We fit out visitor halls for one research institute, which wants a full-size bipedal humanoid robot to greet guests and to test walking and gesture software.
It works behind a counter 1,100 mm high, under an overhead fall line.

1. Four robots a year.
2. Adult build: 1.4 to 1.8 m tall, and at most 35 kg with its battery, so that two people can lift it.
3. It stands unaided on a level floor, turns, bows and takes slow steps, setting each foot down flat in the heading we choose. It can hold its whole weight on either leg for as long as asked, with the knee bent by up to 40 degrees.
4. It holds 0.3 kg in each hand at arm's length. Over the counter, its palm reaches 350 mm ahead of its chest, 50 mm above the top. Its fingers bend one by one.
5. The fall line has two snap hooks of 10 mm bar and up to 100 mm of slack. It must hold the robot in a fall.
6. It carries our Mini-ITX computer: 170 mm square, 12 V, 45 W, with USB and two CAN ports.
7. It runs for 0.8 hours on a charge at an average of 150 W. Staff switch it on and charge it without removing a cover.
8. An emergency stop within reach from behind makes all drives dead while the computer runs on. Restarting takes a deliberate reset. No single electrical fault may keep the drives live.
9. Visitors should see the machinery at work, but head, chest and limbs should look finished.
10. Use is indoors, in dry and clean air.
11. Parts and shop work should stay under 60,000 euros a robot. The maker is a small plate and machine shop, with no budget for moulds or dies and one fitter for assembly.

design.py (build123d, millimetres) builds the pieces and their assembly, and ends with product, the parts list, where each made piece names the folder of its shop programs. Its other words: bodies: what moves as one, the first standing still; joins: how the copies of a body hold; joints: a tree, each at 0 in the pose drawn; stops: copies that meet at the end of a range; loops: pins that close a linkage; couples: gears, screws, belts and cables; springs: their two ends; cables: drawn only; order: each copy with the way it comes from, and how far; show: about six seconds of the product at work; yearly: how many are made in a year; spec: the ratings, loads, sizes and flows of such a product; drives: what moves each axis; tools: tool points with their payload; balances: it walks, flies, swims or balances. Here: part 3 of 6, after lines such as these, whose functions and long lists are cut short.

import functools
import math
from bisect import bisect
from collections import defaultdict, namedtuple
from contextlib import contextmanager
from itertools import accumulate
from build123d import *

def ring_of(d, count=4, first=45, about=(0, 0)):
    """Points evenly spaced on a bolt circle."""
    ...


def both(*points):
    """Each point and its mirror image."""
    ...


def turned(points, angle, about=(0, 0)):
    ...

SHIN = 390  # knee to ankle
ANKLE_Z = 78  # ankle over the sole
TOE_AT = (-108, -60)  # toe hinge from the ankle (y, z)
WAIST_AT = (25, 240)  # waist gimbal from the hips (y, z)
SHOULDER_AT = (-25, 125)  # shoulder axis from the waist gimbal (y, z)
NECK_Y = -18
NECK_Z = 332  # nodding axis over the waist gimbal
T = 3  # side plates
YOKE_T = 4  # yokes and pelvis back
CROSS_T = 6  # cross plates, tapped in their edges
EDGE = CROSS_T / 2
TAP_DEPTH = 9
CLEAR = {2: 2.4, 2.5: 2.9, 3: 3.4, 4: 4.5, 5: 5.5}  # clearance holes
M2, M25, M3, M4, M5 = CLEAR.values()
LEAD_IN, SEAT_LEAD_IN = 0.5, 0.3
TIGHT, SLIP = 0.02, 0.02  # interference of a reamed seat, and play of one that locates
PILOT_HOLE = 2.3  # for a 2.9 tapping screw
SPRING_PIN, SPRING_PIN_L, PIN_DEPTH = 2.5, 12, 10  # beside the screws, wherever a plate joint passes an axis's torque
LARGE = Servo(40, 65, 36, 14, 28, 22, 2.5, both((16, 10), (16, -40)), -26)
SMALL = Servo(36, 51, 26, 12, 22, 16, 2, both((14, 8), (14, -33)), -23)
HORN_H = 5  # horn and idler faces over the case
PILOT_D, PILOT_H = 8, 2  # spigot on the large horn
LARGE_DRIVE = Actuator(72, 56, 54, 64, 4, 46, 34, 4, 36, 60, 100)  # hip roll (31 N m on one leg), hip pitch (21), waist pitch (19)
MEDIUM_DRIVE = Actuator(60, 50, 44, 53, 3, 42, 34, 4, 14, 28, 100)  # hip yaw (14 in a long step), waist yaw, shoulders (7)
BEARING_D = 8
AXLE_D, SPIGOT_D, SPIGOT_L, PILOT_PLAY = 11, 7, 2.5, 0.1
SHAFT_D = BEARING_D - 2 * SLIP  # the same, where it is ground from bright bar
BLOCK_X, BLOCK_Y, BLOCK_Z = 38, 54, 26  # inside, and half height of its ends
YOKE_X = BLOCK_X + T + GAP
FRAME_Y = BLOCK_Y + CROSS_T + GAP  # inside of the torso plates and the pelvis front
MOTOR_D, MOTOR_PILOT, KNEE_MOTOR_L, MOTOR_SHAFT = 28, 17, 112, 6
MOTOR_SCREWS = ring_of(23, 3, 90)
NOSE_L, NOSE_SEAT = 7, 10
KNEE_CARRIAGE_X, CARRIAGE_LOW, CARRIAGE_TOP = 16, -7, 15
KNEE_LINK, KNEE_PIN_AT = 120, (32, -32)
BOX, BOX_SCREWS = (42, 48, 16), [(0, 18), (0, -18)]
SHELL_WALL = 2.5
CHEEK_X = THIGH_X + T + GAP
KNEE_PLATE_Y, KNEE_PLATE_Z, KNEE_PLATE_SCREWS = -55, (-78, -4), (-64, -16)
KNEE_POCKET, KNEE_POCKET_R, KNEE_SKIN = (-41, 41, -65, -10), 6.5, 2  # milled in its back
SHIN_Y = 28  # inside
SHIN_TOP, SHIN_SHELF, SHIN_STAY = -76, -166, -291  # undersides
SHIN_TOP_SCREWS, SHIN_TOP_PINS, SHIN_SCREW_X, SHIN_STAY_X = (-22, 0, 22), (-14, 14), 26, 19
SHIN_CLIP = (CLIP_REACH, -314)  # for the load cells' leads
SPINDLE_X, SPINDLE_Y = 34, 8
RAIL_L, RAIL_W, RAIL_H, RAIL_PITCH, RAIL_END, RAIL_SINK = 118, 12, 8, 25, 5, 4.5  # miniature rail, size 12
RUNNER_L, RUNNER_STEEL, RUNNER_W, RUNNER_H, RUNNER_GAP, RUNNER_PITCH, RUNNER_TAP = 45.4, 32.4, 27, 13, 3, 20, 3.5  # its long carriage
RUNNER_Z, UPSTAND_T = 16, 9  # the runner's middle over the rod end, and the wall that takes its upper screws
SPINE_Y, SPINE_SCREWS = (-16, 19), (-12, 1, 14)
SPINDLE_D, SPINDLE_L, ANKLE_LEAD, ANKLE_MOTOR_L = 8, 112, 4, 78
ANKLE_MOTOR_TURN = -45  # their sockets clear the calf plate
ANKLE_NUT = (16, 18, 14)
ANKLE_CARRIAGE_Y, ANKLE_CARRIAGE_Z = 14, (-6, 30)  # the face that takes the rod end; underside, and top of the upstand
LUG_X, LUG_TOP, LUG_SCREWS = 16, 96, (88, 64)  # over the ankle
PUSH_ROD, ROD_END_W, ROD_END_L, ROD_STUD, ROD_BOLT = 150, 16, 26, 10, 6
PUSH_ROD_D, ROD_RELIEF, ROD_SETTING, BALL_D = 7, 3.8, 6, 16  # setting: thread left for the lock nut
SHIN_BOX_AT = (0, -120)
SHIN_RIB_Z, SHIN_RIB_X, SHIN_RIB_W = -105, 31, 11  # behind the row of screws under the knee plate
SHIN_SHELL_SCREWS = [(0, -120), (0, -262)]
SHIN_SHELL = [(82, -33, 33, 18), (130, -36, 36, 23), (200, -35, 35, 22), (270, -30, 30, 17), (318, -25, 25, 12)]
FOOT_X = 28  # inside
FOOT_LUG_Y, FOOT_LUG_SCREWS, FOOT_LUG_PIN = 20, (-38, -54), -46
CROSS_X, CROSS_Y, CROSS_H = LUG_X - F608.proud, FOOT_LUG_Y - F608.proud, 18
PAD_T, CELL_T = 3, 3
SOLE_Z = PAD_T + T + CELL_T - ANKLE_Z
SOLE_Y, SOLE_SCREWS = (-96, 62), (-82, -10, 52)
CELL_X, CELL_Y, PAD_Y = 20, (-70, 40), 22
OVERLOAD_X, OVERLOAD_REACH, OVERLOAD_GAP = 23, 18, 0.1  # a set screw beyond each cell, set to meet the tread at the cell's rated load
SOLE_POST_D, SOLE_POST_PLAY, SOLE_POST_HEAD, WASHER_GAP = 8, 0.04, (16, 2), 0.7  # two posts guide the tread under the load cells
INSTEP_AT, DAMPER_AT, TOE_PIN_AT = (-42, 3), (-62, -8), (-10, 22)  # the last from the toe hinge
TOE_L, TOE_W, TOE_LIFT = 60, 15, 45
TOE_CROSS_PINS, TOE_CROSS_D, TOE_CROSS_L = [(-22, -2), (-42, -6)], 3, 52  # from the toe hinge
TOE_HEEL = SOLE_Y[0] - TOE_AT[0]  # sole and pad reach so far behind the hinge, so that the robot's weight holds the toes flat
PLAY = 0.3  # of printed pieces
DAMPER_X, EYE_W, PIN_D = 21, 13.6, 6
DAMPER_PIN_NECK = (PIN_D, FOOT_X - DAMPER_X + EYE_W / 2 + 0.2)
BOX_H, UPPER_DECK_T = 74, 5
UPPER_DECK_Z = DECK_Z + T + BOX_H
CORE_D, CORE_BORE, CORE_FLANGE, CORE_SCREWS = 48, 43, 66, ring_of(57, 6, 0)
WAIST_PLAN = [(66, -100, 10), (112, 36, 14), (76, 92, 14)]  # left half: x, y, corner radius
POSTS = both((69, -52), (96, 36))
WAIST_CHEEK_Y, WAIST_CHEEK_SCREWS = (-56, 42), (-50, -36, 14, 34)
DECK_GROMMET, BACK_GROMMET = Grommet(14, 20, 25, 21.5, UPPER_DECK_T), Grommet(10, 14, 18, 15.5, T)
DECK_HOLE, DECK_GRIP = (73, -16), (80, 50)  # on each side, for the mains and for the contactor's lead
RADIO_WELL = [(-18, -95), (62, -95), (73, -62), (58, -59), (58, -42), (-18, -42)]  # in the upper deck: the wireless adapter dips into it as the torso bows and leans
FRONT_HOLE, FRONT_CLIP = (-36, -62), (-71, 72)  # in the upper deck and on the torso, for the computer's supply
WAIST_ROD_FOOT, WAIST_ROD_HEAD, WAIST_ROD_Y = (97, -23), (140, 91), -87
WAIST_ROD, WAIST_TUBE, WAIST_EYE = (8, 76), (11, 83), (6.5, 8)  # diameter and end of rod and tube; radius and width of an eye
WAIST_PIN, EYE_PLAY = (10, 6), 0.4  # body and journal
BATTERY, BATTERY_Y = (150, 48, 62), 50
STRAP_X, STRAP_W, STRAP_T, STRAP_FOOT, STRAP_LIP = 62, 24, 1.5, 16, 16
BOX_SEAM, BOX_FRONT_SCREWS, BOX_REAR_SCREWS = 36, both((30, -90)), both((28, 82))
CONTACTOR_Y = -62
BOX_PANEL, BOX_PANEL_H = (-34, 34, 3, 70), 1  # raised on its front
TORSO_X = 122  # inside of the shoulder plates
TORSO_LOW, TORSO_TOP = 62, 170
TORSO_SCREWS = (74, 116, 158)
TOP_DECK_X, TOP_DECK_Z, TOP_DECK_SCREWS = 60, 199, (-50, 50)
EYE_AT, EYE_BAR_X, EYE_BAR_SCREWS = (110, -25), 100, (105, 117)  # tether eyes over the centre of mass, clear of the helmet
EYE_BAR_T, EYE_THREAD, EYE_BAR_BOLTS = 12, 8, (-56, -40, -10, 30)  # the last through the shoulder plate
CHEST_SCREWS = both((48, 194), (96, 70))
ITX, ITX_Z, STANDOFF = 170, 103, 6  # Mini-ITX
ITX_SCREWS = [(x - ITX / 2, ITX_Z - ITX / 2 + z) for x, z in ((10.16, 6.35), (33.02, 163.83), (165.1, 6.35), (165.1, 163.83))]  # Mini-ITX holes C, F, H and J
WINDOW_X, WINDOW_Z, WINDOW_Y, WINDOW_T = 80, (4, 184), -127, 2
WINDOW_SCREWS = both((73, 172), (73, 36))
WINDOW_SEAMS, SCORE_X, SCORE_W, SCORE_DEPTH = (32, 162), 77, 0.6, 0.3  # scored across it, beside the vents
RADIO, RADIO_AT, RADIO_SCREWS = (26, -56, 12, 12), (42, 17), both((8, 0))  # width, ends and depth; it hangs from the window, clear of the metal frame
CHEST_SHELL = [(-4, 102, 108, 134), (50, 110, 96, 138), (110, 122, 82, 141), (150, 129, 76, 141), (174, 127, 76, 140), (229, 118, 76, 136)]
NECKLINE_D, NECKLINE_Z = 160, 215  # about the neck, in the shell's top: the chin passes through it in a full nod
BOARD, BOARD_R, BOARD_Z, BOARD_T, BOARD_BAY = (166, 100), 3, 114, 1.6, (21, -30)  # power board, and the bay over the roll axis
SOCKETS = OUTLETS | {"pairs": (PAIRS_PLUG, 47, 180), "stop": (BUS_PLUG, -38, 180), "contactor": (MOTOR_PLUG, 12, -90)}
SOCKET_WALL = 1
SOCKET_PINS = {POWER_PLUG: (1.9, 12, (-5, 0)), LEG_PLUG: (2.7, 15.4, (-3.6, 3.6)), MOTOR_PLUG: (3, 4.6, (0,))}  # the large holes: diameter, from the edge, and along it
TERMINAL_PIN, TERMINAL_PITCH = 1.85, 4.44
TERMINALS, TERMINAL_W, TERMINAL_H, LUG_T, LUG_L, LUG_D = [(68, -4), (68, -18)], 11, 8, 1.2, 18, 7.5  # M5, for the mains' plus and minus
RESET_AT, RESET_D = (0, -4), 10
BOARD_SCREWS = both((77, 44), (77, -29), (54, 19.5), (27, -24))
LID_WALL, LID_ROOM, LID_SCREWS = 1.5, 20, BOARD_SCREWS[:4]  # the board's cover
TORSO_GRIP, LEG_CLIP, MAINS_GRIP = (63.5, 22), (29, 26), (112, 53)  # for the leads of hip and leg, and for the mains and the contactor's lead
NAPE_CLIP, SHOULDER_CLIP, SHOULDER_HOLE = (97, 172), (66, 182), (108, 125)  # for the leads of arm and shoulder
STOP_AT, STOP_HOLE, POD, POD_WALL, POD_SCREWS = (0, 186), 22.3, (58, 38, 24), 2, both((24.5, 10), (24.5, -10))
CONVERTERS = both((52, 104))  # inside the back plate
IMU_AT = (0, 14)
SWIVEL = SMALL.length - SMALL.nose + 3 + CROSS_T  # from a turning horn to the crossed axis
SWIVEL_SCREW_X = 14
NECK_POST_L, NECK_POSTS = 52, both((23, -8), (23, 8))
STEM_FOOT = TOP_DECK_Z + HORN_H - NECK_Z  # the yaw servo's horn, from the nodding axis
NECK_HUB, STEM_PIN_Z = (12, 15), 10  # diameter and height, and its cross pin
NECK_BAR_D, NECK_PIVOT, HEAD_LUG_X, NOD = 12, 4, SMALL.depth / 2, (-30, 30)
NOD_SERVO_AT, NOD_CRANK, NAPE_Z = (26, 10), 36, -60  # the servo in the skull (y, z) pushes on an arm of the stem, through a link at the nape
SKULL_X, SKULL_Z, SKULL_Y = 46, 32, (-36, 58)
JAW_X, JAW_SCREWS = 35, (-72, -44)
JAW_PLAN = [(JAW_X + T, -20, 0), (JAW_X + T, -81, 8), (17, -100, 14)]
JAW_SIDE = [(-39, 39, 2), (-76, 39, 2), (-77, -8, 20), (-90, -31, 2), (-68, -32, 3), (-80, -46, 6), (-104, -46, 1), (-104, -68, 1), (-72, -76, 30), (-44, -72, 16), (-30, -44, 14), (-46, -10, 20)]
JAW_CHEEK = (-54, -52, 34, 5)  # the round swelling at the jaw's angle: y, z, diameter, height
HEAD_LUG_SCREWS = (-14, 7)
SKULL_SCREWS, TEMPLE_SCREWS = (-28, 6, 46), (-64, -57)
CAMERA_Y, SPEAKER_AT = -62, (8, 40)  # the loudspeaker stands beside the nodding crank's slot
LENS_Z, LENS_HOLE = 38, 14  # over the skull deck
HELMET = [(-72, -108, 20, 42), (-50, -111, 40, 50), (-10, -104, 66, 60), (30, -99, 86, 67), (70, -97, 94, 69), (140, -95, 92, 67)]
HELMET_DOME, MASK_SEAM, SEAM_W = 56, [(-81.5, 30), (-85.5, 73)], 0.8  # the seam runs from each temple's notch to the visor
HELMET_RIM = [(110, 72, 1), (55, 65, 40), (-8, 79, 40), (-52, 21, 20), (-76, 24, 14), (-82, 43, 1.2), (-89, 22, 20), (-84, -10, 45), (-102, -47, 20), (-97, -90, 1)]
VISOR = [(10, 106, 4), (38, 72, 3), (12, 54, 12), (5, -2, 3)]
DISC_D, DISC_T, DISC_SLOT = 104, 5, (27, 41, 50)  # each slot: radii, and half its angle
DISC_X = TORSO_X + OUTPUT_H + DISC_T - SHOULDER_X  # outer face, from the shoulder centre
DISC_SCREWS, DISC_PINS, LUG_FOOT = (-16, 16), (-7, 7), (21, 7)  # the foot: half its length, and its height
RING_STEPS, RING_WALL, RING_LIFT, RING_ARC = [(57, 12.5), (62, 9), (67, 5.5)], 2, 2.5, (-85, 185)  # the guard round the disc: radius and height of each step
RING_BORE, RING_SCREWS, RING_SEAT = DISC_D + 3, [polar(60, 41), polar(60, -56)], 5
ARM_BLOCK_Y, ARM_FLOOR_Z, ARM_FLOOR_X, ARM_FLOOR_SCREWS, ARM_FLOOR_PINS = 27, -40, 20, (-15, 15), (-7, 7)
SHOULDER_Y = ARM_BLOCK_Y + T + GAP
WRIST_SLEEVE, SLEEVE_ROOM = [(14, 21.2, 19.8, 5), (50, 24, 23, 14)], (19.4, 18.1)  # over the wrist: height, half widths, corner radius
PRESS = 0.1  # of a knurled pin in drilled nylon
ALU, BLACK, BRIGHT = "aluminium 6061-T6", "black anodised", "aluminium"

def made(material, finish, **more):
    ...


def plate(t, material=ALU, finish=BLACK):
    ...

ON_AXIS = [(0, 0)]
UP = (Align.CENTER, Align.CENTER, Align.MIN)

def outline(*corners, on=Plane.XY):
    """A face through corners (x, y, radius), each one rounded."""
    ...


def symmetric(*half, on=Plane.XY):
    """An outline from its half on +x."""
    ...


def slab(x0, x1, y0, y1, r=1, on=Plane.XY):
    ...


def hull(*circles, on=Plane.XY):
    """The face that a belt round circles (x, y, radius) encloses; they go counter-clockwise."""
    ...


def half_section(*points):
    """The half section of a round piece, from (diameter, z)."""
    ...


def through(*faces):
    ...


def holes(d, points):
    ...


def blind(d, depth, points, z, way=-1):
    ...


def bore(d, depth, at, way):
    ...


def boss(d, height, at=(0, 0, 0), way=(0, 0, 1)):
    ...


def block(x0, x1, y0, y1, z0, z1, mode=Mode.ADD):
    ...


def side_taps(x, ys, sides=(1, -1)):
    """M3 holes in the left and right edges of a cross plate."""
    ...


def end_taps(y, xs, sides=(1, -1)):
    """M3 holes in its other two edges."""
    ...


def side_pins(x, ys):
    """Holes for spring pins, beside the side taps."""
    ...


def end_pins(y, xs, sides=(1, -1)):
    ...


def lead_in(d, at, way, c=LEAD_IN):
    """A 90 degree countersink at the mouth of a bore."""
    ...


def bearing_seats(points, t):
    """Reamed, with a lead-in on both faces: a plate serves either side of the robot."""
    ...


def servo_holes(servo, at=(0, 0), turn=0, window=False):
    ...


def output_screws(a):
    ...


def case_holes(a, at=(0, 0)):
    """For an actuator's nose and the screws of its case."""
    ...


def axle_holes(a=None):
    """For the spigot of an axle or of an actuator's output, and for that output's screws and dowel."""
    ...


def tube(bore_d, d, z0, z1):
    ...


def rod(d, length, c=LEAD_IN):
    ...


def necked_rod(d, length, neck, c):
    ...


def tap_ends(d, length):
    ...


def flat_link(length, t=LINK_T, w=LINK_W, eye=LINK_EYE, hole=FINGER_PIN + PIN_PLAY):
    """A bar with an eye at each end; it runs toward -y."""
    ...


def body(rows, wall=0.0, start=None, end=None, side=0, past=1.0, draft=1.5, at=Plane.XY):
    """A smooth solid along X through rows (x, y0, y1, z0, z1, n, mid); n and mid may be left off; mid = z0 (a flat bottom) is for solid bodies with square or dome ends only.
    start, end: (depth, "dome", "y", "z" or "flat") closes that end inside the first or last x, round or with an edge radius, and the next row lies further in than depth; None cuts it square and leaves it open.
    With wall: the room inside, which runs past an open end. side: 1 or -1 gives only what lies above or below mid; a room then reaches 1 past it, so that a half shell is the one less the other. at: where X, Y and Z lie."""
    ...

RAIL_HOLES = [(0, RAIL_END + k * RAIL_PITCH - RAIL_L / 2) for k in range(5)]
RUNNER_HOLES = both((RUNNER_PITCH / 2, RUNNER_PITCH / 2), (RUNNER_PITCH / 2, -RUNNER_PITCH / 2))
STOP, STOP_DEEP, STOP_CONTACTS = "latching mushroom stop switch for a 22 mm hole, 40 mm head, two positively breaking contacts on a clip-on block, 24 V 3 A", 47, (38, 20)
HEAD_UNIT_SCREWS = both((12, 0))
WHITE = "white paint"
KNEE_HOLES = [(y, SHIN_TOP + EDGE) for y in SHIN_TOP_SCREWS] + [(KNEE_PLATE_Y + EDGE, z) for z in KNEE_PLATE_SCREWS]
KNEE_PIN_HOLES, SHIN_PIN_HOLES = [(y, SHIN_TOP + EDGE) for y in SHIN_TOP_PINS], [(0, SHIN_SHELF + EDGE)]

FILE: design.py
SHIN_HOLES = [(0, SHIN_TOP + EDGE)] + both((SHIN_SCREW_X, SHIN_TOP + EDGE), (SHIN_SCREW_X, SHIN_SHELF + EDGE), (SHIN_STAY_X, SHIN_STAY + EDGE), *[(LUG_X + EDGE, z - SHIN) for z in LUG_SCREWS])
SHIN_BOX_HOLES = turned(BOX_SCREWS, 0, SHIN_BOX_AT)
SHIN_RIB_HOLES = [(x, SHIN_RIB_Z + EDGE) for x in (-SHIN_SCREW_X, 0, SHIN_SCREW_X)]
SPINDLES, SPINE_HOLES = both((SPINDLE_X, SPINDLE_Y)), [(0, y) for y in SPINE_SCREWS]
RAIL_Z, ANKLE_CARRIAGE_BACK = (SHIN_SHELF + SHIN_STAY + CROSS_T) / 2, EDGE + RUNNER_H - SPINDLE_X


@plate(YOKE_T)
def make_knee_cheek():
    with BuildPart() as p:
        extrude(outline((KNEE_PLATE_Y - 1, SHIN_TOP - 2, 4), (28, SHIN_TOP - 2, 6), (46, -32, 20), (18, 22, 18), (-22, 22, 24), (KNEE_PLATE_Y - 1, 0, 14)), YOKE_T)
        axle_holes()
        holes(SPIGOT_D + 0.1, [KNEE_PIN_AT])
        holes(M3, KNEE_HOLES)
        holes(SPRING_PIN, KNEE_PIN_HOLES)
    return p.part


@made(ALU, BLACK)
def make_knee_plate():
    with BuildPart() as p:
        extrude(slab(-CHEEK_X, CHEEK_X, *KNEE_PLATE_Z), CROSS_T)
        extrude(slab(*KNEE_POCKET, KNEE_POCKET_R), CROSS_T - KNEE_SKIN, mode=Mode.SUBTRACT)
        holes(M3, SHIN_HOLES[:1])
        side_taps(CHEEK_X, KNEE_PLATE_SCREWS)
    return p.part


@plate(CROSS_T)
def make_shin_top():
    with BuildPart() as p:
        extrude(slab(-CHEEK_X, CHEEK_X, -SHIN_Y, SHIN_Y), CROSS_T)
        through(slab(-40, 40, -16, 16, 8))
        side_taps(CHEEK_X, SHIN_TOP_SCREWS)
        side_pins(CHEEK_X, SHIN_TOP_PINS)
        end_taps(SHIN_Y, (-SHIN_SCREW_X, 0, SHIN_SCREW_X))
    return p.part


@plate(T)
def make_shin_plate():
    with BuildPart() as p:
        extrude(symmetric((37, SHIN_TOP + CROSS_T, 3), (37, -180, 200), (26, LUG_SCREWS[1] - SHIN - 8, 5)), T)
        holes(M3, sorted({*SHIN_HOLES, *SHIN_BOX_HOLES, *SHIN_RIB_HOLES}))
        holes(SPRING_PIN, SHIN_PIN_HOLES)
        holes(3, [SHIN_CLIP, *SHIN_SHELL_SCREWS])
        through(slab(-3, 3, -215, -190, 2.9))
    return p.part


@plate(CROSS_T)
def make_shin_rib():  # stiffens the front plate beside the motors
    with BuildPart() as p:
        extrude(slab(-SHIN_RIB_X, SHIN_RIB_X, -SHIN_Y, SHIN_RIB_W - SHIN_Y), CROSS_T)
        end_taps(SHIN_Y, [x for x, _ in SHIN_RIB_HOLES], sides=(-1,))
    return p.part


@made("PA12", WHITE)
def make_shin_shell():
    """A cover turned to the front, on the shin's front plate."""
    return Rot(Z=-90) * cover(SHIN_SHELL, SHIN_Y + T, SHIN_SHELL_SCREWS)


@plate(CROSS_T)
def make_shin_shelf():
    with BuildPart() as p:
        extrude(symmetric((33, -SHIN_Y, 2), (51, -4, 10), (51, SHIN_Y, 12)), CROSS_T)
        holes(MOTOR_PILOT, SPINDLES)
        holes(M3, both(*turned(MOTOR_SCREWS, ANKLE_MOTOR_TURN, SPINDLES[0])) + SPINE_HOLES)
        holes(12, both((15, -11)))  # lightening
        end_taps(SHIN_Y, (-SHIN_SCREW_X, SHIN_SCREW_X))
        end_pins(SHIN_Y, [0])
    return p.part


@plate(CROSS_T)
def make_shin_stay():
    with BuildPart() as p:
        extrude(slab(-24, 24, -SHIN_Y, SHIN_Y), CROSS_T)
        holes(M3, SPINE_HOLES)
        through(slab(8, 18, -16, 16, 4), slab(-18, -8, -16, 16, 4))  # lightening
        end_taps(SHIN_Y, (-SHIN_STAY_X, SHIN_STAY_X))
    return p.part


@plate(CROSS_T)
def make_ankle_lug():
    with BuildPart() as p:
        extrude(symmetric((13, -16, 14), (SHIN_Y, 52, 10), (SHIN_Y, LUG_TOP, 1)), CROSS_T)
        bearing_seats(ON_AXIS, CROSS_T)
        through(symmetric((6, 24, 5), (13, 56, 5), (13, LUG_TOP - 10, 5)))
        side_taps(SHIN_Y, LUG_SCREWS)
    return p.part


@plate(CROSS_T)
def make_shin_spine():
    """Between shelf and stay. The rails lie head to foot, so that their screws miss each other."""
    (front, back), end, near, far = SPINE_Y, SHIN_SHELF - RAIL_Z, SPINDLE_Y - RAIL_W / 2 - 3, SPINDLE_Y + RAIL_W / 2 + 3
    half = [(back, end - 16, 6), (back, end, 1), (front, end, 1), (front, end - 12, 4)]
    with BuildPart() as p:
        extrude(outline((far, end - 28, 20), *half, (near, end - 28, 20), (near, 28 - end, 20), *((y, -z, r) for y, z, r in half[::-1]), (far, 28 - end, 20)), CROSS_T)
        holes(3, [(SPINDLE_Y, s * z) for _, z in RAIL_HOLES for s in (1, -1)])
        end_taps(end, SPINE_SCREWS)
    return p.part


CARRIAGE_HOLES = turned(RUNNER_HOLES, 0, (0, RUNNER_Z))

@made(ALU, BLACK)
def make_ankle_carriage():
    (low, top), back, w = ANKLE_CARRIAGE_Z, ANKLE_CARRIAGE_BACK, RUNNER_W / 2 + 0.5
    with BuildPart() as p:
        extrude(slab(-w, w, back, ANKLE_CARRIAGE_Y, 1, Plane.XY.offset(low)), top - low)
        block(-w, w, back + UPSTAND_T, ANKLE_CARRIAGE_Y, CARRIAGE_TOP, top, Mode.SUBTRACT)
        holes(SPINDLE_D + 1, ON_AXIS)
        blind(ANKLE_NUT[2], NOSE_SEAT, ON_AXIS, CARRIAGE_TOP)
        bore(ROD_BOLT, ANKLE_CARRIAGE_Y, (0, 0, 0), (0, 1, 0))
        for x, z in CARRIAGE_HOLES:
            bore(M3, ANKLE_CARRIAGE_Y - back, (x, back, z), (0, 1, 0))
    return p.part


PUSH_ROD_L = PUSH_ROD - 2 * ROD_END_L


@made("stainless steel 303", "stainless steel")
def make_push_rod():
    end = [(0, -ROD_STUD), (4, -ROD_STUD), (5, LEAD_IN - ROD_STUD), (5, ROD_SETTING - 2), (ROD_RELIEF, ROD_SETTING - 2), (ROD_RELIEF, ROD_SETTING), (PUSH_ROD_D, ROD_SETTING)]
    with BuildPart() as p:
        revolve(half_section(*end, *((d, PUSH_ROD_L - z) for d, z in reversed(end))), Axis.Z)
    return p.part


# ================================================================ foot
FOOT_HOLES = [(y, SOLE_Z + EDGE) for y in SOLE_SCREWS] + both(*[(FOOT_LUG_Y + EDGE, z) for z in FOOT_LUG_SCREWS]) + [DAMPER_AT, TOE_AT]
FOOT_PIN_HOLES = both((FOOT_LUG_Y + EDGE, FOOT_LUG_PIN))
CELLS, SOLE_POSTS = both(*[(CELL_X, y) for y in CELL_Y]), [(0, y) for y in CELL_Y]
OVERLOAD_STOPS = both((OVERLOAD_X, CELL_Y[0] - OVERLOAD_REACH), (OVERLOAD_X, CELL_Y[1] + OVERLOAD_REACH))
CROSS_MOUTHS = [((-u * CROSS_X, -v * CROSS_Y, 0), (u, v, 0)) for u, v in ((1, 0), (-1, 0), (0, 1), (0, -1))]


@made("aluminium 7075-T6", BLACK)
def make_ankle_cross():
    with BuildPart() as p:
        extrude(slab(-CROSS_X, CROSS_X, -CROSS_Y, CROSS_Y, 7), CROSS_H / 2, both=True)
        for (x, y, _), way in CROSS_MOUTHS:
            bore(BEARING_D - TIGHT, abs(x + y), (x, y, 0), way)
            lead_in(BEARING_D - TIGHT, (x, y, 0), way, SEAT_LEAD_IN)
    return p.part


@plate(CROSS_T)
def make_foot_lug():
    with BuildPart() as p:
        extrude(symmetric((14.5, 14.5, 14), (14.5, -12, 10), (FOOT_X, -31, 3), (FOOT_X, -60, 1)), CROSS_T)
        bearing_seats(ON_AXIS, CROSS_T)
        holes(20, [(0, -40)])
        side_taps(FOOT_X, FOOT_LUG_SCREWS)
        side_pins(FOOT_X, [FOOT_LUG_PIN])
    return p.part


@plate(T)
def make_foot_side():
    with BuildPart() as p:
        extrude(outline((SOLE_Y[1], SOLE_Z, 3), (SOLE_Y[1], -60, 5), (33, -52, 10), (28, -32, 5), (17, -32, 5), (11, -53, 8), (-11, -53, 8), (-33, 12, 7), (-49, 12, 8), (-69, -6, 8), (-81, -54, 12),
                        (-117, -53, 7), (-117, SOLE_Z - 1, 7), (-96, SOLE_Z, 20)), T)
        holes(M3, FOOT_HOLES)
        holes(SPRING_PIN, FOOT_PIN_HOLES)
        holes(ROD_BOLT + 0.1, [INSTEP_AT])  # the push rod's bolt bears here
        through(outline((-30, -59, 4), (-30, -34, 10), (-41, -7, 4), (-61, -18, 5), (-73, -59, 4)))
    return p.part


@plate(CROSS_T)
def make_sole_plate():
    with BuildPart() as p:
        extrude(slab(-FOOT_X, FOOT_X, *SOLE_Y), CROSS_T)
        holes(3, CELLS + OVERLOAD_STOPS)
        holes(SOLE_POST_D, SOLE_POSTS)
        through(slab(-17, 17, -58, 28, 8))
        side_taps(FOOT_X, SOLE_SCREWS)
    return p.part


@plate(T, "aluminium 7075-T6")
def make_tread():
    """Backs both pads over their whole face, and bears on the four load cells."""
    with BuildPart() as p:
        extrude(slab(-FOOT_X - T, FOOT_X + T, CELL_Y[0] - PAD_Y, CELL_Y[1] + PAD_Y, 8), T)
        holes(M4, SOLE_POSTS)
        through(slab(-22, 22, CELL_Y[0] + PAD_Y + 2, CELL_Y[1] - PAD_Y - 2, 8))
    return p.part


SOLE_POST_L = CELL_T + CROSS_T + WASHER_GAP


@made("stainless steel 303", "stainless steel")
def make_sole_post():
    """Slides in the sole plate and takes the tread's shear, so that the cells feel only the load; a wave washer under its head keeps the tread on them."""
    d, (head, high), c = SOLE_POST_D - SOLE_POST_PLAY, SOLE_POST_HEAD, SEAT_LEAD_IN
    with BuildPart() as p:
        revolve(half_section((4, 0), (d - 2 * c, 0), (d, c), (d, SOLE_POST_L), (head, SOLE_POST_L), (head, SOLE_POST_L + high), (4, SOLE_POST_L + high)), Axis.Z)
    return p.part


@plate(PAD_T, "rubber", "black rubber")
def make_sole_pad():
    with BuildPart() as p:
        extrude(slab(-FOOT_X - T, FOOT_X + T, -PAD_Y, PAD_Y, 8), PAD_T)
        holes(10, ON_AXIS)  # round the post's screw
    return p.part


def toe_prints(z=0):
    """Three toes, seen from above."""
    half, w = FOOT_X - PLAY, TOE_W / 2
    return symmetric((w, -TOE_L, 6), (w, -14, 1.4), (half - TOE_W - 2, -14, 1.4), (half - TOE_W - 2, 8 - TOE_L, 6), (half - 2, 8 - TOE_L, 6), (half, -8, 10), (half, TOE_HEEL, 1), on=Plane.XY.offset(z))


@plate(PAD_T, "rubber", "black rubber")
def make_toe_pad():
    with BuildPart() as p:
        extrude(toe_prints(), PAD_T)
    return p.part


@made(ALU, BRIGHT)
def make_instep_bar():
    with BuildPart() as p:
        revolve(rod(2 * ROD_BOLT, 2 * FOOT_X), Axis.Z)
        tap_ends(ROD_BOLT, 2 * FOOT_X)
    return p.part


@made("stainless steel 303", "stainless steel")
def make_damper_pin():
    with BuildPart() as p:
        revolve(necked_rod(8, 2 * FOOT_X, DAMPER_PIN_NECK, 0.3), Axis.Z)
        tap_ends(3, 2 * FOOT_X)
    return p.part


@made("stainless steel 303", "stainless steel")
def make_toe_axle():
    with BuildPart() as p:
        revolve(rod(PIN_D, 2 * FOOT_X, 0.3), Axis.Z)
        tap_ends(3, 2 * FOOT_X)
    return p.part


TOE_SOLE = PAD_T - ANKLE_Z - TOE_AT[1]


TOE_LEVER_X = DAMPER_X - EYE_W / 2 - PLAY - T
TOE_LINK_X = (3, TOE_LEVER_X, 21.5)  # inner faces: each toe has a link on either side


@made("PA12", "black plastic")
def make_toes():
    """The toes' sole, with a knuckle for each pin between the links."""
    half, stop, (middle, inner, outer) = FOOT_X - PLAY, SOLE_Z - TOE_AT[1], TOE_LINK_X
    with BuildPart() as p:
        extrude(outline((TOE_HEEL, TOE_SOLE, 0), (TOE_HEEL, stop + CROSS_T, 0), (5, 6, 5), (-6, 6, 5), (-6, TOE_SOLE, 0), on=Plane.YZ), half, both=True)
        for y, z in TOE_CROSS_PINS:
            extrude(outline((y + 5, TOE_SOLE, 0), (y + 4, z + 4, 3.5), (y - 4, z + 4, 3.5), (y - 5, TOE_SOLE, 0), on=Plane.YZ), outer, both=True)
        for s in (1, -1):
            for near, far in ((middle, inner), (outer, outer)):
                block(s * (near - 0.15), s * (far + T + 0.15), -TOE_L, 8, TOE_SOLE, 10, Mode.SUBTRACT)
        extrude(toe_prints(TOE_SOLE), 4)
        bore(PIN_D + PLAY, 2 * half, (-half, 0, 0), (1, 0, 0))
        for y, z in TOE_CROSS_PINS:
            bore(TOE_CROSS_D - PRESS, 2 * half, (-half, y, z), (1, 0, 0))
    return p.part


def toe_link_holes():
    holes(PIN_D + 0.2, ON_AXIS)
    holes(TOE_CROSS_D + 0.2, TOE_CROSS_PINS)


TOE_LINK = [(-24, 3.5, 10), (-47, -2.5, 3.5), (-47, -10.5, 3.5), (-22, -7, 20), (7, -7, 6.5)]


@plate(T, finish=BRIGHT)
def make_toe_link():
    with BuildPart() as p:
        extrude(outline(*TOE_LINK, (7, 7.5, 6.5)), T)
        toe_link_holes()
    return p.part


@plate(T)
def make_toe_lever():
    """A toe link with an ear for the dampers' pin."""
    y, z = TOE_PIN_AT
    with BuildPart() as p:
        extrude(outline(*TOE_LINK, (7, 5, 6), (y + 5, z + 7, 6), (y - 7, z + 7, 6), (y - 5, 5, 3)), T)
        toe_link_holes()
        holes(PIN_D - 2 * TIGHT, [TOE_PIN_AT])
    return p.part


# ================================================================ waist
WAIST_CHEEK_HOLES = both(*[(YOKE_X + EDGE, WAIST_AT[0] + y) for y in WAIST_CHEEK_SCREWS])
WAIST_CHEEK_H = WAIST_AT[1] - UPPER_DECK_Z - UPPER_DECK_T
STRAP_REACH = BATTERY[1] / 2 + STRAP_T + STRAP_FOOT / 2 + 1
STRAP_HOLES = both((6, -STRAP_REACH))
STRAP_SCREWS = both(*turned(STRAP_HOLES, 0, (STRAP_X, BATTERY_Y)))
CONTACTOR_SCREWS = turned(BOX_SCREWS, 0, (0, CONTACTOR_Y))


@plate(T)
def make_lower_deck():
    with BuildPart() as p:
        extrude(symmetric(*WAIST_PLAN), T)
        axle_holes(MEDIUM_DRIVE)
        holes(M3, CONTACTOR_SCREWS + BOX_FRONT_SCREWS + BOX_REAR_SCREWS)
        for s in (1, -1):  # lightening
            through(outline((s * 14, -80, 4), (s * 56, -84, 6), (s * 59, -42, 8), (s * 78, -36, 8), (s * 93, 8, 6), (s * 30, 8, 4), (s * 28, -14, 10), (s * 14, -27, 6)), outline((s * 6, 30, 8), (s * 90, 30, 4), (s * 86, 52, 10), (s * 70, 74, 8), (s * 6, 74, 8)))
        holes(M4, POSTS)
        holes(3, STRAP_SCREWS)
    return p.part


@made(ALU, BRIGHT)
def make_waist_column():
    top = BOX_H - CROSS_T
    with BuildPart() as p:
        revolve(half_section((0, 0), (CORE_D, 0), (CORE_D, top), (CORE_FLANGE, top), (CORE_FLANGE, BOX_H), (CORE_BORE, BOX_H), (CORE_BORE, CROSS_T), (0, CROSS_T)), Axis.Z)
        holes(M4, output_screws(MEDIUM_DRIVE))
        holes(4, CORE_SCREWS)
    return p.part


@plate(UPPER_DECK_T)
def make_upper_deck():
    with BuildPart() as p:
        extrude(symmetric(*WAIST_PLAN), UPPER_DECK_T)
        holes(M3, WAIST_CHEEK_HOLES)
        holes(M4, POSTS + CORE_SCREWS)
        holes(CORE_BORE - 3, ON_AXIS)
        holes(DECK_GROMMET.groove, both(DECK_HOLE) + [FRONT_HOLE])
        holes(3, both(DECK_GRIP))
        through(outline(*[(x, y, 5) for x, y in RADIO_WELL]))
        through(symmetric((43, 38, 12), (46, 84, 6)))  # lightening
        through(*[outline((s * 65, 1, 5), (s * 91, 1, 4), (s * 98, 22, 4), (s * 80, 34, 4), (s * 65, 34, 5)) for s in (1, -1)])
    return p.part


@made(ALU, BRIGHT)
def make_waist_post():
    with BuildPart() as p:
        revolve(rod(10, BOX_H), Axis.Z)
        tap_ends(4, BOX_H)
    return p.part


def waist_box(way, screws):
    """Half of the wall between the decks, with a boss for each screw from below. The column carries the torso."""
    with BuildSketch(mode=Mode.PRIVATE) as wall:
        add(symmetric(*WAIST_PLAN))
        offset(amount=-2)
        offset(amount=-4, mode=Mode.SUBTRACT)
        add(slab(-120, 120, *sorted((BOX_SEAM + way * PLAY, way * 120))), mode=Mode.INTERSECT)
    with BuildPart() as p:
        extrude(wall.sketch, BOX_H - 2 * PLAY, dir=(0, 0, 1))
        for x, y in screws:
            boss(10, 14, (x, y, 0))
        blind(PILOT_HOLE, 11, screws, 0, 1)
    return p.part


@made("PA12", "#e6d9cc paint")
def make_waist_box():
    with BuildPart() as p:
        add(waist_box(-1, BOX_FRONT_SCREWS))
        extrude(slab(*BOX_PANEL, 2, Plane.XZ.offset(-WAIST_PLAN[0][1] - 2)), BOX_PANEL_H)
    return p.part


@made("PA12", "#e6d9cc paint")
def make_battery_door():
    length, w, h = BATTERY
    with BuildPart() as p:
        add(waist_box(1, BOX_REAR_SCREWS))
        for s in (1, -1):  # ribs that hold the pack from behind and at its ends
            block(s * STRAP_X - 1.5, s * STRAP_X + 1.5, BATTERY_Y + w / 2 + PLAY, 88, 0, h)
            block(s * (length / 2 + PLAY), s * (length / 2 + 3), BATTERY_Y + 8, 83, 0, h)
        extrude(slab(-22, 22, h / 2 - 13, h / 2 + 13, 6, Plane.XZ.offset(-BATTERY_Y)), -60, mode=Mode.SUBTRACT)  # for its switch and charging socket
    return p.part


STRAP_H = BATTERY[2] + PLAY


@made("aluminium 5052-H32", BRIGHT)
def make_battery_strap():  # open to the rear, where the pack slides in
    y, h, t = -BATTERY[1] / 2, STRAP_H, STRAP_T
    foot = y - t - STRAP_FOOT
    with BuildPart() as p:
        extrude(outline((foot, 0, 0), (y, 0, 2 * t), (y, h, t), (STRAP_LIP, h, 0), (STRAP_LIP, h + t, 0), (y - t, h + t, 2 * t), (y - t, t, t), (foot, t, 0), on=Plane.YZ), STRAP_W / 2, both=True)
        holes(M3, STRAP_HOLES)
    return p.part


@plate(CROSS_T)
def make_waist_cheek():
    front, back = WAIST_CHEEK_Y
    with BuildPart() as p:
        extrude(outline((front, -WAIST_CHEEK_H, 1), (back, -WAIST_CHEEK_H, 1), (back, -42, 20), (18, 24, 16), (-18, 24, 16), (front, -54, 8)), CROSS_T)
        axle_holes(LARGE_DRIVE)
        through(slab(-26, 22, -49, -28, 8))
        end_taps(WAIST_CHEEK_H, WAIST_CHEEK_SCREWS, sides=(-1,))
    return p.part


BEAM_SCREWS = [at for k, at in enumerate(output_screws(LARGE_DRIVE)) if k % 3]


@plate(CROSS_T)
def make_waist_beam():
    """Arched over the waist's cheeks, which it passes in a bow."""
    x, z = WAIST_ROD_FOOT
    with BuildPart() as p:
        extrude(symmetric((16, -22, 8), (30, -5, 12), (66, -5, 10), (x, z - 10, 6), (x + 10, z, 6), (70, 12, 24), (16, 22, 20)), CROSS_T)
        holes(AXLE_D + 0.2, ON_AXIS)
        holes(4, BEAM_SCREWS)
        holes(M4, both(WAIST_ROD_FOOT))
    return p.part


WAIST_JOURNAL = WAIST_EYE[1] + 2 * EYE_PLAY
HEAD_PIN_L, FOOT_PIN_L = (WAIST_JOURNAL / 2 - WAIST_ROD_Y - face for face in (FRAME_Y + T, BLOCK_Y + 2 * CROSS_T))


def rod_pin(length):
    (d, journal), c = WAIST_PIN, SEAT_LEAD_IN
    with BuildPart() as p:
        revolve(half_section((4, 0), (d, 0), (d, length - WAIST_JOURNAL), (journal, length - WAIST_JOURNAL), (journal, length - c), (journal - 2 * c, length), (4, length)), Axis.Z)
    return p.part


@made("stainless steel 303", "stainless steel")
def make_rod_head_pin():
    return rod_pin(HEAD_PIN_L)


@made("stainless steel 303", "stainless steel")
def make_rod_foot_pin():
    return rod_pin(FOOT_PIN_L)


# ================================================================ torso
EYE_BAR_Z = TORSO_TOP - EYE_BAR_T
EYE_BAR_HOLES = [(y, EYE_BAR_Z + EYE_BAR_T / 2) for y in EYE_BAR_BOLTS]
TORSO_HOLES = both(*[(TORSO_X + EDGE, z) for z in TORSO_SCREWS], *[(x, EYE_BAR_Z + EYE_BAR_T / 2) for x in EYE_BAR_SCREWS]) + [(x, TOP_DECK_Z + EDGE) for x in TOP_DECK_SCREWS]
TORSO_OUTLINE = [(TORSO_X + CROSS_T, TORSO_TOP, 8), (TOP_DECK_X + 4, TOP_DECK_Z + CROSS_T + 2, 10)]
BOARD_HOLES = turned(BOARD_SCREWS, 0, (0, BOARD_Z))
POD_HOLES = turned(POD_SCREWS, 0, STOP_AT)
CONVERTER_HOLES = [q for at in CONVERTERS for q in turned(BOX_SCREWS, 0, at)]


@plate(T)
def make_torso_front():
    with BuildPart() as p:
        x, z = WAIST_ROD_HEAD
        extrude(symmetric((18, -18, 14), (88, 18, 8), (112, 56, 20), (x + 7, z - 9, 6), (x + 7, z + 7, 6), (TORSO_X + CROSS_T, z + 7, 2), *TORSO_OUTLINE), T)
        holes(M4, both(WAIST_ROD_HEAD))
        bearing_seats(ON_AXIS, T)
        holes(M3, TORSO_HOLES + CHEST_SCREWS)
        holes(3, ITX_SCREWS + [FRONT_CLIP])
        through(symmetric((36, 22, 10), (64, 56, 8), (64, 175, 8)), slab(78, 114, 82, 156, 8), slab(-114, -78, 82, 156, 8))
    return p.part


@plate(T)
def make_torso_back():
    x, z = (v / 2 + 1 for v in STOP_CONTACTS)
    with BuildPart() as p:
        extrude(symmetric((20, -18, 20), (106, 0, 16), (TORSO_X + CROSS_T, 44, 8), *TORSO_OUTLINE), T)
        bearing_seats(ON_AXIS, T)
        holes(M3, TORSO_HOLES + CONVERTER_HOLES + POD_HOLES)
        holes(3, BOARD_HOLES + both(TORSO_GRIP, LEG_CLIP, MAINS_GRIP, NAPE_CLIP, SHOULDER_CLIP))
        holes(9, CHEST_SCREWS[2:])  # for the driver
        holes(BACK_GROMMET.groove, both(SHOULDER_HOLE))
        through(Pos(*STOP_AT) * slab(-x, x, -z, z, 2), slab(-22, 22, 30, 76, 8), symmetric((42, 98, 8), (42, 140, 4), (68, 144, 4), (68, 162, 6)))
        for s in (1, -1):
            through(*[outline(*((s * u, v, r) for u, v, r in window)) for window in (
                ((31, 170, 4), (59, 170, 4), (59, 198.5, 4), (31, 198.5, 4)), ((62, 94, 6), (114, 86, 6), (114, 109, 6), (94, 109, 4), (94, 148, 6), (76, 148, 4), (62, 126, 6)),
                ((38, 42, 6), (74, 42, 6), (86, 74, 5), (38, 76, 6)), ((22, -9, 4), (70, 1, 3), (70, 12, 3), (22, 16, 4)))])
    return p.part


@plate(CROSS_T)
def make_shoulder_plate():
    with BuildPart() as p:
        extrude(slab(-FRAME_Y, FRAME_Y, TORSO_LOW, TORSO_TOP), CROSS_T)
        case_holes(MEDIUM_DRIVE, SHOULDER_AT)
        holes(M4, EYE_BAR_HOLES)
        holes(3, turned(RING_SCREWS, 0, SHOULDER_AT))
        through(slab(14, 56, 74, 154, 8), slab(-56, 4, 72, 88, 7))
        side_taps(FRAME_Y, TORSO_SCREWS)
    return p.part


@plate(EYE_BAR_T)
def make_eye_bar():
    """Bolted along the shoulder plate. A catch after 100 mm of slack is 1940 N; all of it on one eye would bend the bar alone with 180 MPa."""
    with BuildPart() as p:
        block(EYE_BAR_X, TORSO_X, -FRAME_Y, FRAME_Y, 0, EYE_BAR_T)
        holes(EYE_THREAD, [EYE_AT])
        for y in EYE_BAR_BOLTS:
            bore(4, 12, (TORSO_X, y, EYE_BAR_T / 2), (-1, 0, 0))
        for y, x in both(*[(FRAME_Y, x) for x in EYE_BAR_SCREWS]):
            bore(3, TAP_DEPTH, (x, y, EYE_BAR_T / 2), (0, -y, 0))
    return p.part


IMU_SCREWS = turned(BOX_SCREWS, 90, IMU_AT)


@plate(CROSS_T)
def make_top_deck():
    with BuildPart() as p:
        extrude(slab(-TOP_DECK_X, TOP_DECK_X, -FRAME_Y, FRAME_Y), CROSS_T)
        holes(M3, turned(NECK_POSTS, 0, (0, NECK_Y)) + IMU_SCREWS)
        servo_holes(SMALL, (0, NECK_Y))
        through(slab(30, 53, -59, 59, 8), slab(-53, -30, -59, 59, 8), slab(-22, 22, 28, 63, 8))
        end_taps(FRAME_Y, TOP_DECK_SCREWS)
    return p.part


UPWARD_FRONT = Plane((0, 0, 0), x_dir=(0, 0, 1), z_dir=(0, -1, 0))


@made("PA12", WHITE)
def make_chest_shell():
    rows = [(z, -half, half, rim - 10, front, 4, rim) for z, half, rim, front in CHEST_SHELL]
    shape = dict(side=1, start=(4, "flat"), end=(36, "dome"), draft=0, at=UPWARD_FRONT)
    back, top, w = -FRAME_Y - T, WINDOW_Z[1], SHELL_WALL
    room = body(rows, w, **shape) - extrude(slab(-WINDOW_X - w, WINDOW_X + w, -30, top + w, 4 + w, Plane.XZ.offset(-WINDOW_Y - 12)), 50)
    within = body(rows, 1, **shape)
    with BuildPart() as p:
        add(body(rows, **shape))
        add(room, mode=Mode.SUBTRACT)
        extrude(slab(-WINDOW_X, WINDOW_X, -30, top, 4, Plane.XZ.offset(-back)), 100, mode=Mode.SUBTRACT)
        bore(NECKLINE_D, NECK_Z - NECKLINE_Z, (0, NECK_Y, NECKLINE_Z), (0, 0, 1))
        for x, z in CHEST_SCREWS:  # posts to the frame
            add(Solid.make_cylinder(4.5, 80, Plane((x, back - 25, z), z_dir=(0, -1, 0))) & within)
            boss(9, 25, (x, back, z), (0, -1, 0))
            bore(PILOT_HOLE, 10, (x, back, z), (0, -1, 0))
        for x, z in WINDOW_SCREWS:  # lugs behind the window
            block(x - math.copysign(5, x), math.copysign(WINDOW_X + 1, x), WINDOW_Y + WINDOW_T, WINDOW_Y + WINDOW_T + 8, z - 5, z + 5)
            bore(PILOT_HOLE, 8, (x, WINDOW_Y + WINDOW_T, z), (0, 1, 0))
    return p.part


@plate(WINDOW_T, "acrylic", "clear")
def make_chest_window():
    low, top = WINDOW_Z
    with BuildPart() as p:
        extrude(slab(0.5 - WINDOW_X, WINDOW_X - 0.5, low, top - 0.5, 4), WINDOW_T)
        holes(M3, WINDOW_SCREWS + turned(RADIO_SCREWS, 0, RADIO_AT))
        through(*[slab(x - 1.5, x + 1.5, top - 20, top - 6, 1.4) for x in (-42, 0, 42)])  # vents
        through(*[slab(x - 1.5, x + 1.5, low + 5, low + 26, 1.4) for x in (-44, -22, 0, 22, 44)])
        for z in WINDOW_SEAMS:
            block(-SCORE_X, SCORE_X, z - SCORE_W / 2, z + SCORE_W / 2, WINDOW_T - SCORE_DEPTH, WINDOW_T, Mode.SUBTRACT)
    return p.part


def socket_at(name):
    """The middle of its mouth on the board's edge, and its turn."""
    _, along, turn = SOCKETS[name]
    reach = -BOARD_BAY[1] if name == "waist" else BOARD[turn % 180 == 0] / 2
    return *turned([(along, -reach)], turn)[0], turn


def board_outline(grow=0):
    (x, y), (u, v), r = (size / 2 + grow for size in BOARD), BOARD_BAY, BOARD_R
    return symmetric((u - grow, v - grow, r - grow), (u - grow, -y, r + grow), (x, -y, r + grow), (x, y, r + grow))


@made("FR4", "green plastic")
def make_power_board():
    with BuildPart() as p:
        extrude(board_outline(), BOARD_T)
        holes(3.2, BOARD_SCREWS)
        for name, (kind, *_) in SOCKETS.items():
            if kind in SOCKET_PINS:
                (x, y, turn), (d, setback, pins) = socket_at(name), SOCKET_PINS[kind]
                holes(d, turned([(u, setback) for u in pins], turn, (x, y)))
        with Locations(*TERMINALS), GridLocations(TERMINAL_PITCH, TERMINAL_PITCH, 3, 3):
            Hole(TERMINAL_PIN / 2)
    return p.part


LID_SEAT, LID_PLAY = 2.4, 0.5  # its screws' heads over the board


@made("PA12", "black plastic")
def make_board_cover():
    """Over the live parts, from the board's face. Its skirt is notched from below, so that it goes on last, and lifts off the fuses with every plug in."""
    low = LID_PLAY - BOARD_T - STANDOFF
    with BuildPart() as p:
        extrude(Pos(Z=low) * board_outline(LID_PLAY + LID_WALL), LID_ROOM + LID_WALL - low)
        extrude(Pos(Z=low) * board_outline(LID_PLAY), LID_ROOM - low, mode=Mode.SUBTRACT)
        for at in LID_SCREWS:
            boss(9, LID_ROOM, (*at, 0))
        holes(M3, LID_SCREWS)
        blind(6.4, LID_ROOM, LID_SCREWS, LID_SEAT, 1)
        for name, (kind, *_) in SOCKETS.items():
            x, y, turn = socket_at(name)
            with Locations(Location((x, y, low), turn)):
                Box(kind.width + 4.4, 8, kind.height + 2 * SOCKET_WALL + 1 - low, align=(Align.CENTER, Align.MAX, Align.MIN), mode=Mode.SUBTRACT)
        for _, y in TERMINALS:
            block(BOARD[0] / 2, BOARD[0], y - 5, y + 5, low, TERMINAL_H + LUG_D + 1, Mode.SUBTRACT)
        holes(RESET_D + 1, [RESET_AT])
        through(*[slab(u - 1, u + 1, 28, 46, 0.9) for u in range(-20, 21, 5)])  # vents over the resistors
    return p.part


@made("PA12", "yellow paint")
def make_stop_pod():
    """Lifts the stop button's head clear of cover and leads, and is its yellow ground."""
    x, y, h, w = POD[0] / 2, POD[1] / 2, POD[2], POD_WALL
    with BuildPart() as p:
        extrude(slab(-x, x, -y, y, 6), h)
        extrude(slab(w - x, x - w, w - y, y - w, 6 - w), h - T, mode=Mode.SUBTRACT)
        for at in POD_SCREWS:
            boss(7.5, h, (*at, 0))
        blind(PILOT_HOLE, 9, POD_SCREWS, 0, 1)
        holes(STOP_HOLE, ON_AXIS)
    return p.part


# ================================================================ neck and head
def cross_hole(z, way=(1, 0, 0)):
    """For a spring pin through the neck's stem."""
    bore(SPRING_PIN, 16, Vector(0, 0, z) - Vector(way) * 8, way)


@made(ALU, BLACK)
def make_neck_hub():
    d, h = NECK_HUB
    with BuildPart() as p:
        revolve(half_section((BEARING_D, 0), (SMALL.horn, 0), (SMALL.horn, T), (d, T), (d, h), (BEARING_D, h)), Axis.Z)
        holes(M2, ring_of(SMALL.pcd))
        cross_hole(STEM_PIN_Z)
    return p.part


STEM_L = NECK_BAR_D / 2 - 2 - STEM_FOOT
STEM_PINS = [(STEM_PIN_Z - 1, (1, 0, 0)), (NAPE_Z - STEM_FOOT - 1, (1, 0, 0)), (-STEM_FOOT - 1, (0, 1, 0))]


@made("aluminium 7075-T6", BRIGHT)
def make_neck_stem():
    with BuildPart() as p:
        revolve(rod(SHAFT_D, STEM_L), Axis.Z)
        for z, way in STEM_PINS:
            cross_hole(z, way)
    return p.part


@plate(T)
def make_neck_plate():
    with BuildPart() as p:
        extrude(symmetric((10, -18, 16), (28, -13, 4), (28, 13, 4), (10, 18, 16)), T)
        bearing_seats(ON_AXIS, T)
        holes(M3, NECK_POSTS)
    return p.part


NAPE_X, NAPE_Y = HEAD_LUG_X + HORN_H + YOKE_T, NOD_SERVO_AT[0] + NOD_CRANK


@plate(CROSS_T)
def make_nape_arm():
    with BuildPart() as p:
        extrude(outline((7, -8, 4), (7, 8, 6), (11 - NAPE_X, NAPE_Y + 5, 3), (-NAPE_X, NAPE_Y + 5, 1), (-NAPE_X, NAPE_Y - 8, 4), (-7, 14, 10), (-7, -8, 4)), CROSS_T)
        holes(BEARING_D, ON_AXIS)
        side_taps(NAPE_X, [NAPE_Y], sides=(-1,))
        cross_hole(EDGE)
    return p.part


NECK_BAR_L = 2 * (HEAD_LUG_X - PLAY)


@made(ALU, BLACK)
def make_neck_bar():
    """Across the top of the stem; the head nods on a shoulder screw in each end."""
    with BuildPart() as p:
        revolve(rod(NECK_BAR_D, NECK_BAR_L), Axis.Z)
        tap_ends(3, NECK_BAR_L)
        bore(BEARING_D, NECK_BAR_D, (0, -NECK_BAR_D / 2, NECK_BAR_L / 2), (0, 1, 0))
        cross_hole(NECK_BAR_L / 2)
    return p.part


def crank(servo, length, t, thread):
    """On a servo's horn; it points along +x."""
    with BuildPart() as p:
        extrude(hull((0, 0, servo.horn / 2 + 0.5), (length, 0, 1.5 * thread)), t)
        holes(CLEAR[servo.tap], ring_of(servo.pcd))
        holes(thread, [(length, 0)])
        if servo is LARGE:
            holes(PILOT_D + 0.1, ON_AXIS)
    return p.part


@plate(YOKE_T)
def make_nod_crank():
    return crank(SMALL, NOD_CRANK, YOKE_T, 3)


@plate(YOKE_T, finish=BRIGHT)
def make_nape_link():
    return flat_link(NOD_SERVO_AT[1] - NAPE_Z, YOKE_T, 5, 5, NECK_PIVOT + 0.05)

@made(ALU, BRIGHT)
def make_neck_post():
    with BuildPart() as p:
        revolve(rod(7, NECK_POST_L), Axis.Z)
        tap_ends(3, NECK_POST_L)
    return p.part


@plate(CROSS_T)
def make_swivel_base():
    with BuildPart() as p:
        extrude(slab(-SLEEVE_ROOM[0], SLEEVE_ROOM[0], -SMALL.depth / 2, SMALL.depth / 2), CROSS_T)
        side_taps(SLEEVE_ROOM[0], [0])
        holes(M2, ring_of(SMALL.pcd))
        end_taps(SMALL.depth / 2, (-SWIVEL_SCREW_X, SWIVEL_SCREW_X))
    return p.part


SWIVEL_HOLES = both((SWIVEL_SCREW_X, EDGE - SWIVEL))


@plate(T)
def make_swivel_cheek():
    with BuildPart() as p:
        extrude(slab(-SMALL.width / 2 - 1, SMALL.width / 2 + 1, -SWIVEL, SMALL.nose + 3, 2), T)
        servo_holes(SMALL, window=True)
        holes(M3, SWIVEL_HOLES)
    return p.part


HORN_Y = SMALL.depth / 2 + HORN_H
HEAD_LUG_HOLES = both(*[(HEAD_LUG_X + EDGE, y) for y in HEAD_LUG_SCREWS])


@plate(CROSS_T)
def make_head_lug():
    with BuildPart() as p:
        extrude(outline((8, -8, 7), (12, SKULL_Z, 1), (-19, SKULL_Z, 1), (-7, -8, 7)), CROSS_T)
        holes(NECK_PIVOT + 0.05, ON_AXIS)
        end_taps(SKULL_Z, HEAD_LUG_SCREWS, sides=(1,))
    return p.part


@plate(CROSS_T)
def make_servo_lug():
    y = NOD_SERVO_AT[0] + SMALL.length - SMALL.nose - 1
    with BuildPart() as p:
        extrude(outline((y, -9, 4), (y, SKULL_Z - 3, 4), (33, SKULL_Z - 3, 2), (30, SKULL_Z, 1), (-19, SKULL_Z, 1), (-7, -9, 7)), CROSS_T)
        holes(NECK_PIVOT + 0.05, ON_AXIS)
        servo_holes(SMALL, NOD_SERVO_AT, 90, window=True)
        end_taps(SKULL_Z, HEAD_LUG_SCREWS, sides=(1,))
    return p.part


@plate(CROSS_T)
def make_skull_deck():
    with BuildPart() as p:
        extrude(symmetric((JAW_X, JAW_SCREWS[0] - 4, 1), (JAW_X, SKULL_Y[0], 3), (SKULL_X, SKULL_Y[0], 1), (SKULL_X, SKULL_Y[1], 4)), CROSS_T)
        holes(M3, HEAD_LUG_HOLES + turned(HEAD_UNIT_SCREWS, 0, (0, CAMERA_Y)) + turned(HEAD_UNIT_SCREWS, 0, SPEAKER_AT))
        through(symmetric((20, -52, 6), (20, -26, 4), (11, -20, 4), (11, 20, 3), (34, 22, 4), (34, 32, 4)))
        through(slab(-34, -17, 24, SKULL_Y[1] + 4, 2))  # for the nodding crank
        side_taps(SKULL_X, SKULL_SCREWS)
        side_taps(JAW_X, JAW_SCREWS)
        for x, y in both(*[(JAW_X, y) for y in TEMPLE_SCREWS]):
            bore(2, TAP_DEPTH, (x, y, EDGE), (-x, 0, 0))
    return p.part


@plate(T)
def make_skull_side():
    with BuildPart() as p:
        extrude(outline((-46, -22, 8), (-22, -22, 6), (-10, -5, 10), (26, -9, 30), (62, 2, 10), (58, 68, 16), (10, 82, 30), (-46, 60, 14)), T)
        holes(M3, [(y, SKULL_Z + EDGE) for y in SKULL_SCREWS])
        holes(4.2, [(-34, -10), (-36, 18), (52, 52)])  # for cable ties
        holes(18, [(42, 19)])
        through(slab(-26, 24, 2, 9, 3), outline((-24, 16, 3), (24, 16, 3), (18, 28, 3), (-20, 28, 3)), outline((-30, 44, 4), (2, 44, 4), (2, 68, 8), (-22, 60, 8)), outline((10, 44, 4), (42, 44, 4), (42, 62, 8), (10, 70, 6)))
    return p.part


@made("PA12", "black plastic")
def make_jaw():
    """Both cheeks and the chin, which lies close behind the mask."""
    (x, rear, _), (_, bend, r), (w, chin, nose) = JAW_PLAN
    y, z, d, h = JAW_CHEEK
    with BuildPart() as p:
        extrude(symmetric(*JAW_PLAN), 80, both=True)
        through(symmetric((x - T, rear + 1, 0), (x - T, bend + 1.5, r - T), (w - 1, chin + T, nose - T)))
        extrude(outline(*JAW_SIDE, on=Plane.YZ), 50, both=True, mode=Mode.INTERSECT)
        for s in (1, -1):
            with Locations(Plane((s * x, y, z), z_dir=(s, 0, 0))):
                Cone(d / 2, d / 2 - h, h, align=UP)
            bore(d - 2 * h - 2, h + 1, (s * JAW_X, y, z), (s, 0, 0))
        for at in JAW_SCREWS + TEMPLE_SCREWS:
            bore(M3 if at in JAW_SCREWS else M25, 2 * x, (-x, at, SKULL_Z + EDGE), (1, 0, 0))
    return p.part


@functools.cache
def helmet_skin():
    rows = [(z, -half, half, -back, -face, 2.3, 0) for z, face, back, half in HELMET]
    shape = dict(end=(HELMET_DOME, "dome"), draft=0, at=UPWARD_FRONT)
    return body(rows, **shape) - body(rows, SHELL_WALL, **shape), body(rows, 1, **shape)


TEMPLE_SEAT = 12.5


@made("PA12", WHITE)
def make_helmet():
    skin, within = helmet_skin()
    with BuildPart() as p:
        add(skin)
        through(outline(*HELMET_RIM, (110, -90, 1), on=Plane.YZ))
        extrude(symmetric(*VISOR, on=Plane.XZ.offset(40)), 80, mode=Mode.SUBTRACT)
        seam = outline(*((y + s * SEAM_W / 2, z, 0) for s in (1, -1) for y, z in MASK_SEAM[::s]), on=Plane.YZ)
        add(extrude(seam, 80, both=True, mode=Mode.PRIVATE) - within, mode=Mode.SUBTRACT)
        for s in (1, -1):
            for y in TEMPLE_SCREWS:
                at = (s * (JAW_X + T), y, SKULL_Z + EDGE)
                add(Solid.make_cylinder(3.4, 30, Plane(at, z_dir=(s, 0, 0))) & within)
                bore(M2, 30, at, (s, 0, 0))
                bore(4.5, 20, (s * (JAW_X + T + TEMPLE_SEAT), *at[1:]), (s, 0, 0))
    return p.part


@made("resin", "#4a4044 plastic")
def make_visor():
    with BuildPart() as p:
        add(helmet_skin()[0])
        extrude(offset(symmetric(*VISOR, on=Plane.XZ.offset(40)), -0.05, mode=Mode.PRIVATE), 80, mode=Mode.INTERSECT)
        bore(LENS_HOLE, 80, (0, -40, SKULL_Z + CROSS_T + LENS_Z), (0, -1, 0))  # the camera looks through it
    return p.part


# ================================================================ shoulder and arm
DISC_HOLES, DISC_PIN_HOLES, DISC_TAPS = ([(s * (SHOULDER_Y + EDGE), z) for z in zs] for s, zs in ((1, DISC_SCREWS), (1, DISC_PINS), (-1, DISC_SCREWS)))
ARM_FLOOR_HOLES, ARM_FLOOR_PIN_HOLES = ([(x, ARM_FLOOR_Z + EDGE) for x in xs] for xs in (ARM_FLOOR_SCREWS, ARM_FLOOR_PINS))


@plate(DISC_T)
def make_shoulder_disc():
    inner, outer, half = DISC_SLOT
    with BuildPart() as p:
        boss(DISC_D, DISC_T)
        for middle in (90, 270):
            revolve(Rot(Z=middle - half) * tube(2 * inner, 2 * outer, 0, DISC_T), Axis.Z, 2 * half, mode=Mode.SUBTRACT)
        fillet([edge for edge in p.edges().filter_by(Axis.Z) if edge.center().length < DISC_D / 2 - 1], 4)
        axle_holes(MEDIUM_DRIVE)
        holes(M3, DISC_HOLES)
        holes(SPRING_PIN, DISC_PIN_HOLES)
        holes(3, DISC_TAPS)
    return p.part


@made("PA12", "black plastic")
def make_left_shoulder_ring():
    """A stepped arch round the disc, which keeps the loom out of the gap behind it."""
    ((a, top), (b, mid), (c, low)), (first, last), w, r = RING_STEPS, RING_ARC, RING_WALL, RING_BORE / 2
    steps = [(r, top), (a, top), (a, mid), (b, mid), (b, low), (c, low), (c, RING_LIFT), (c - w, RING_LIFT), (c - w, low - w), (b - w, low - w), (b - w, mid - w), (r, mid - w)]
    with BuildPart() as p:
        revolve(Rot(Z=first) * half_section(*((2 * x, z) for x, z in steps)), Axis.Z, last - first)
        for at in RING_SCREWS:
            boss(9, mid - 0.5, (*at, 0))
        holes(M3, RING_SCREWS)
        blind(6.4, top, RING_SCREWS, RING_SEAT, 1)
    return p.part


@made("PA12", "black plastic")
def make_right_shoulder_ring():
    return mirror(make_left_shoulder_ring(), Plane.YZ)


@plate(CROSS_T)
def make_shoulder_front():
    """A slim lug on the disc, which leaves its face in view."""
    z, x = LUG_FOOT[0], DISC_X + LUG_FOOT[1]
    with BuildPart() as p:
        extrude(outline((DISC_X, z, 1), (DISC_X, -z, 1), (x, -z, 1), (x, -7, 4), (10, -10, 9), (10, 10, 9), (x, 7, 4), (x, z, 1)), CROSS_T)
        axle_holes()
        for at in DISC_SCREWS:
            bore(M3, LUG_FOOT[1], (DISC_X, at, EDGE), (1, 0, 0))
    return p.part
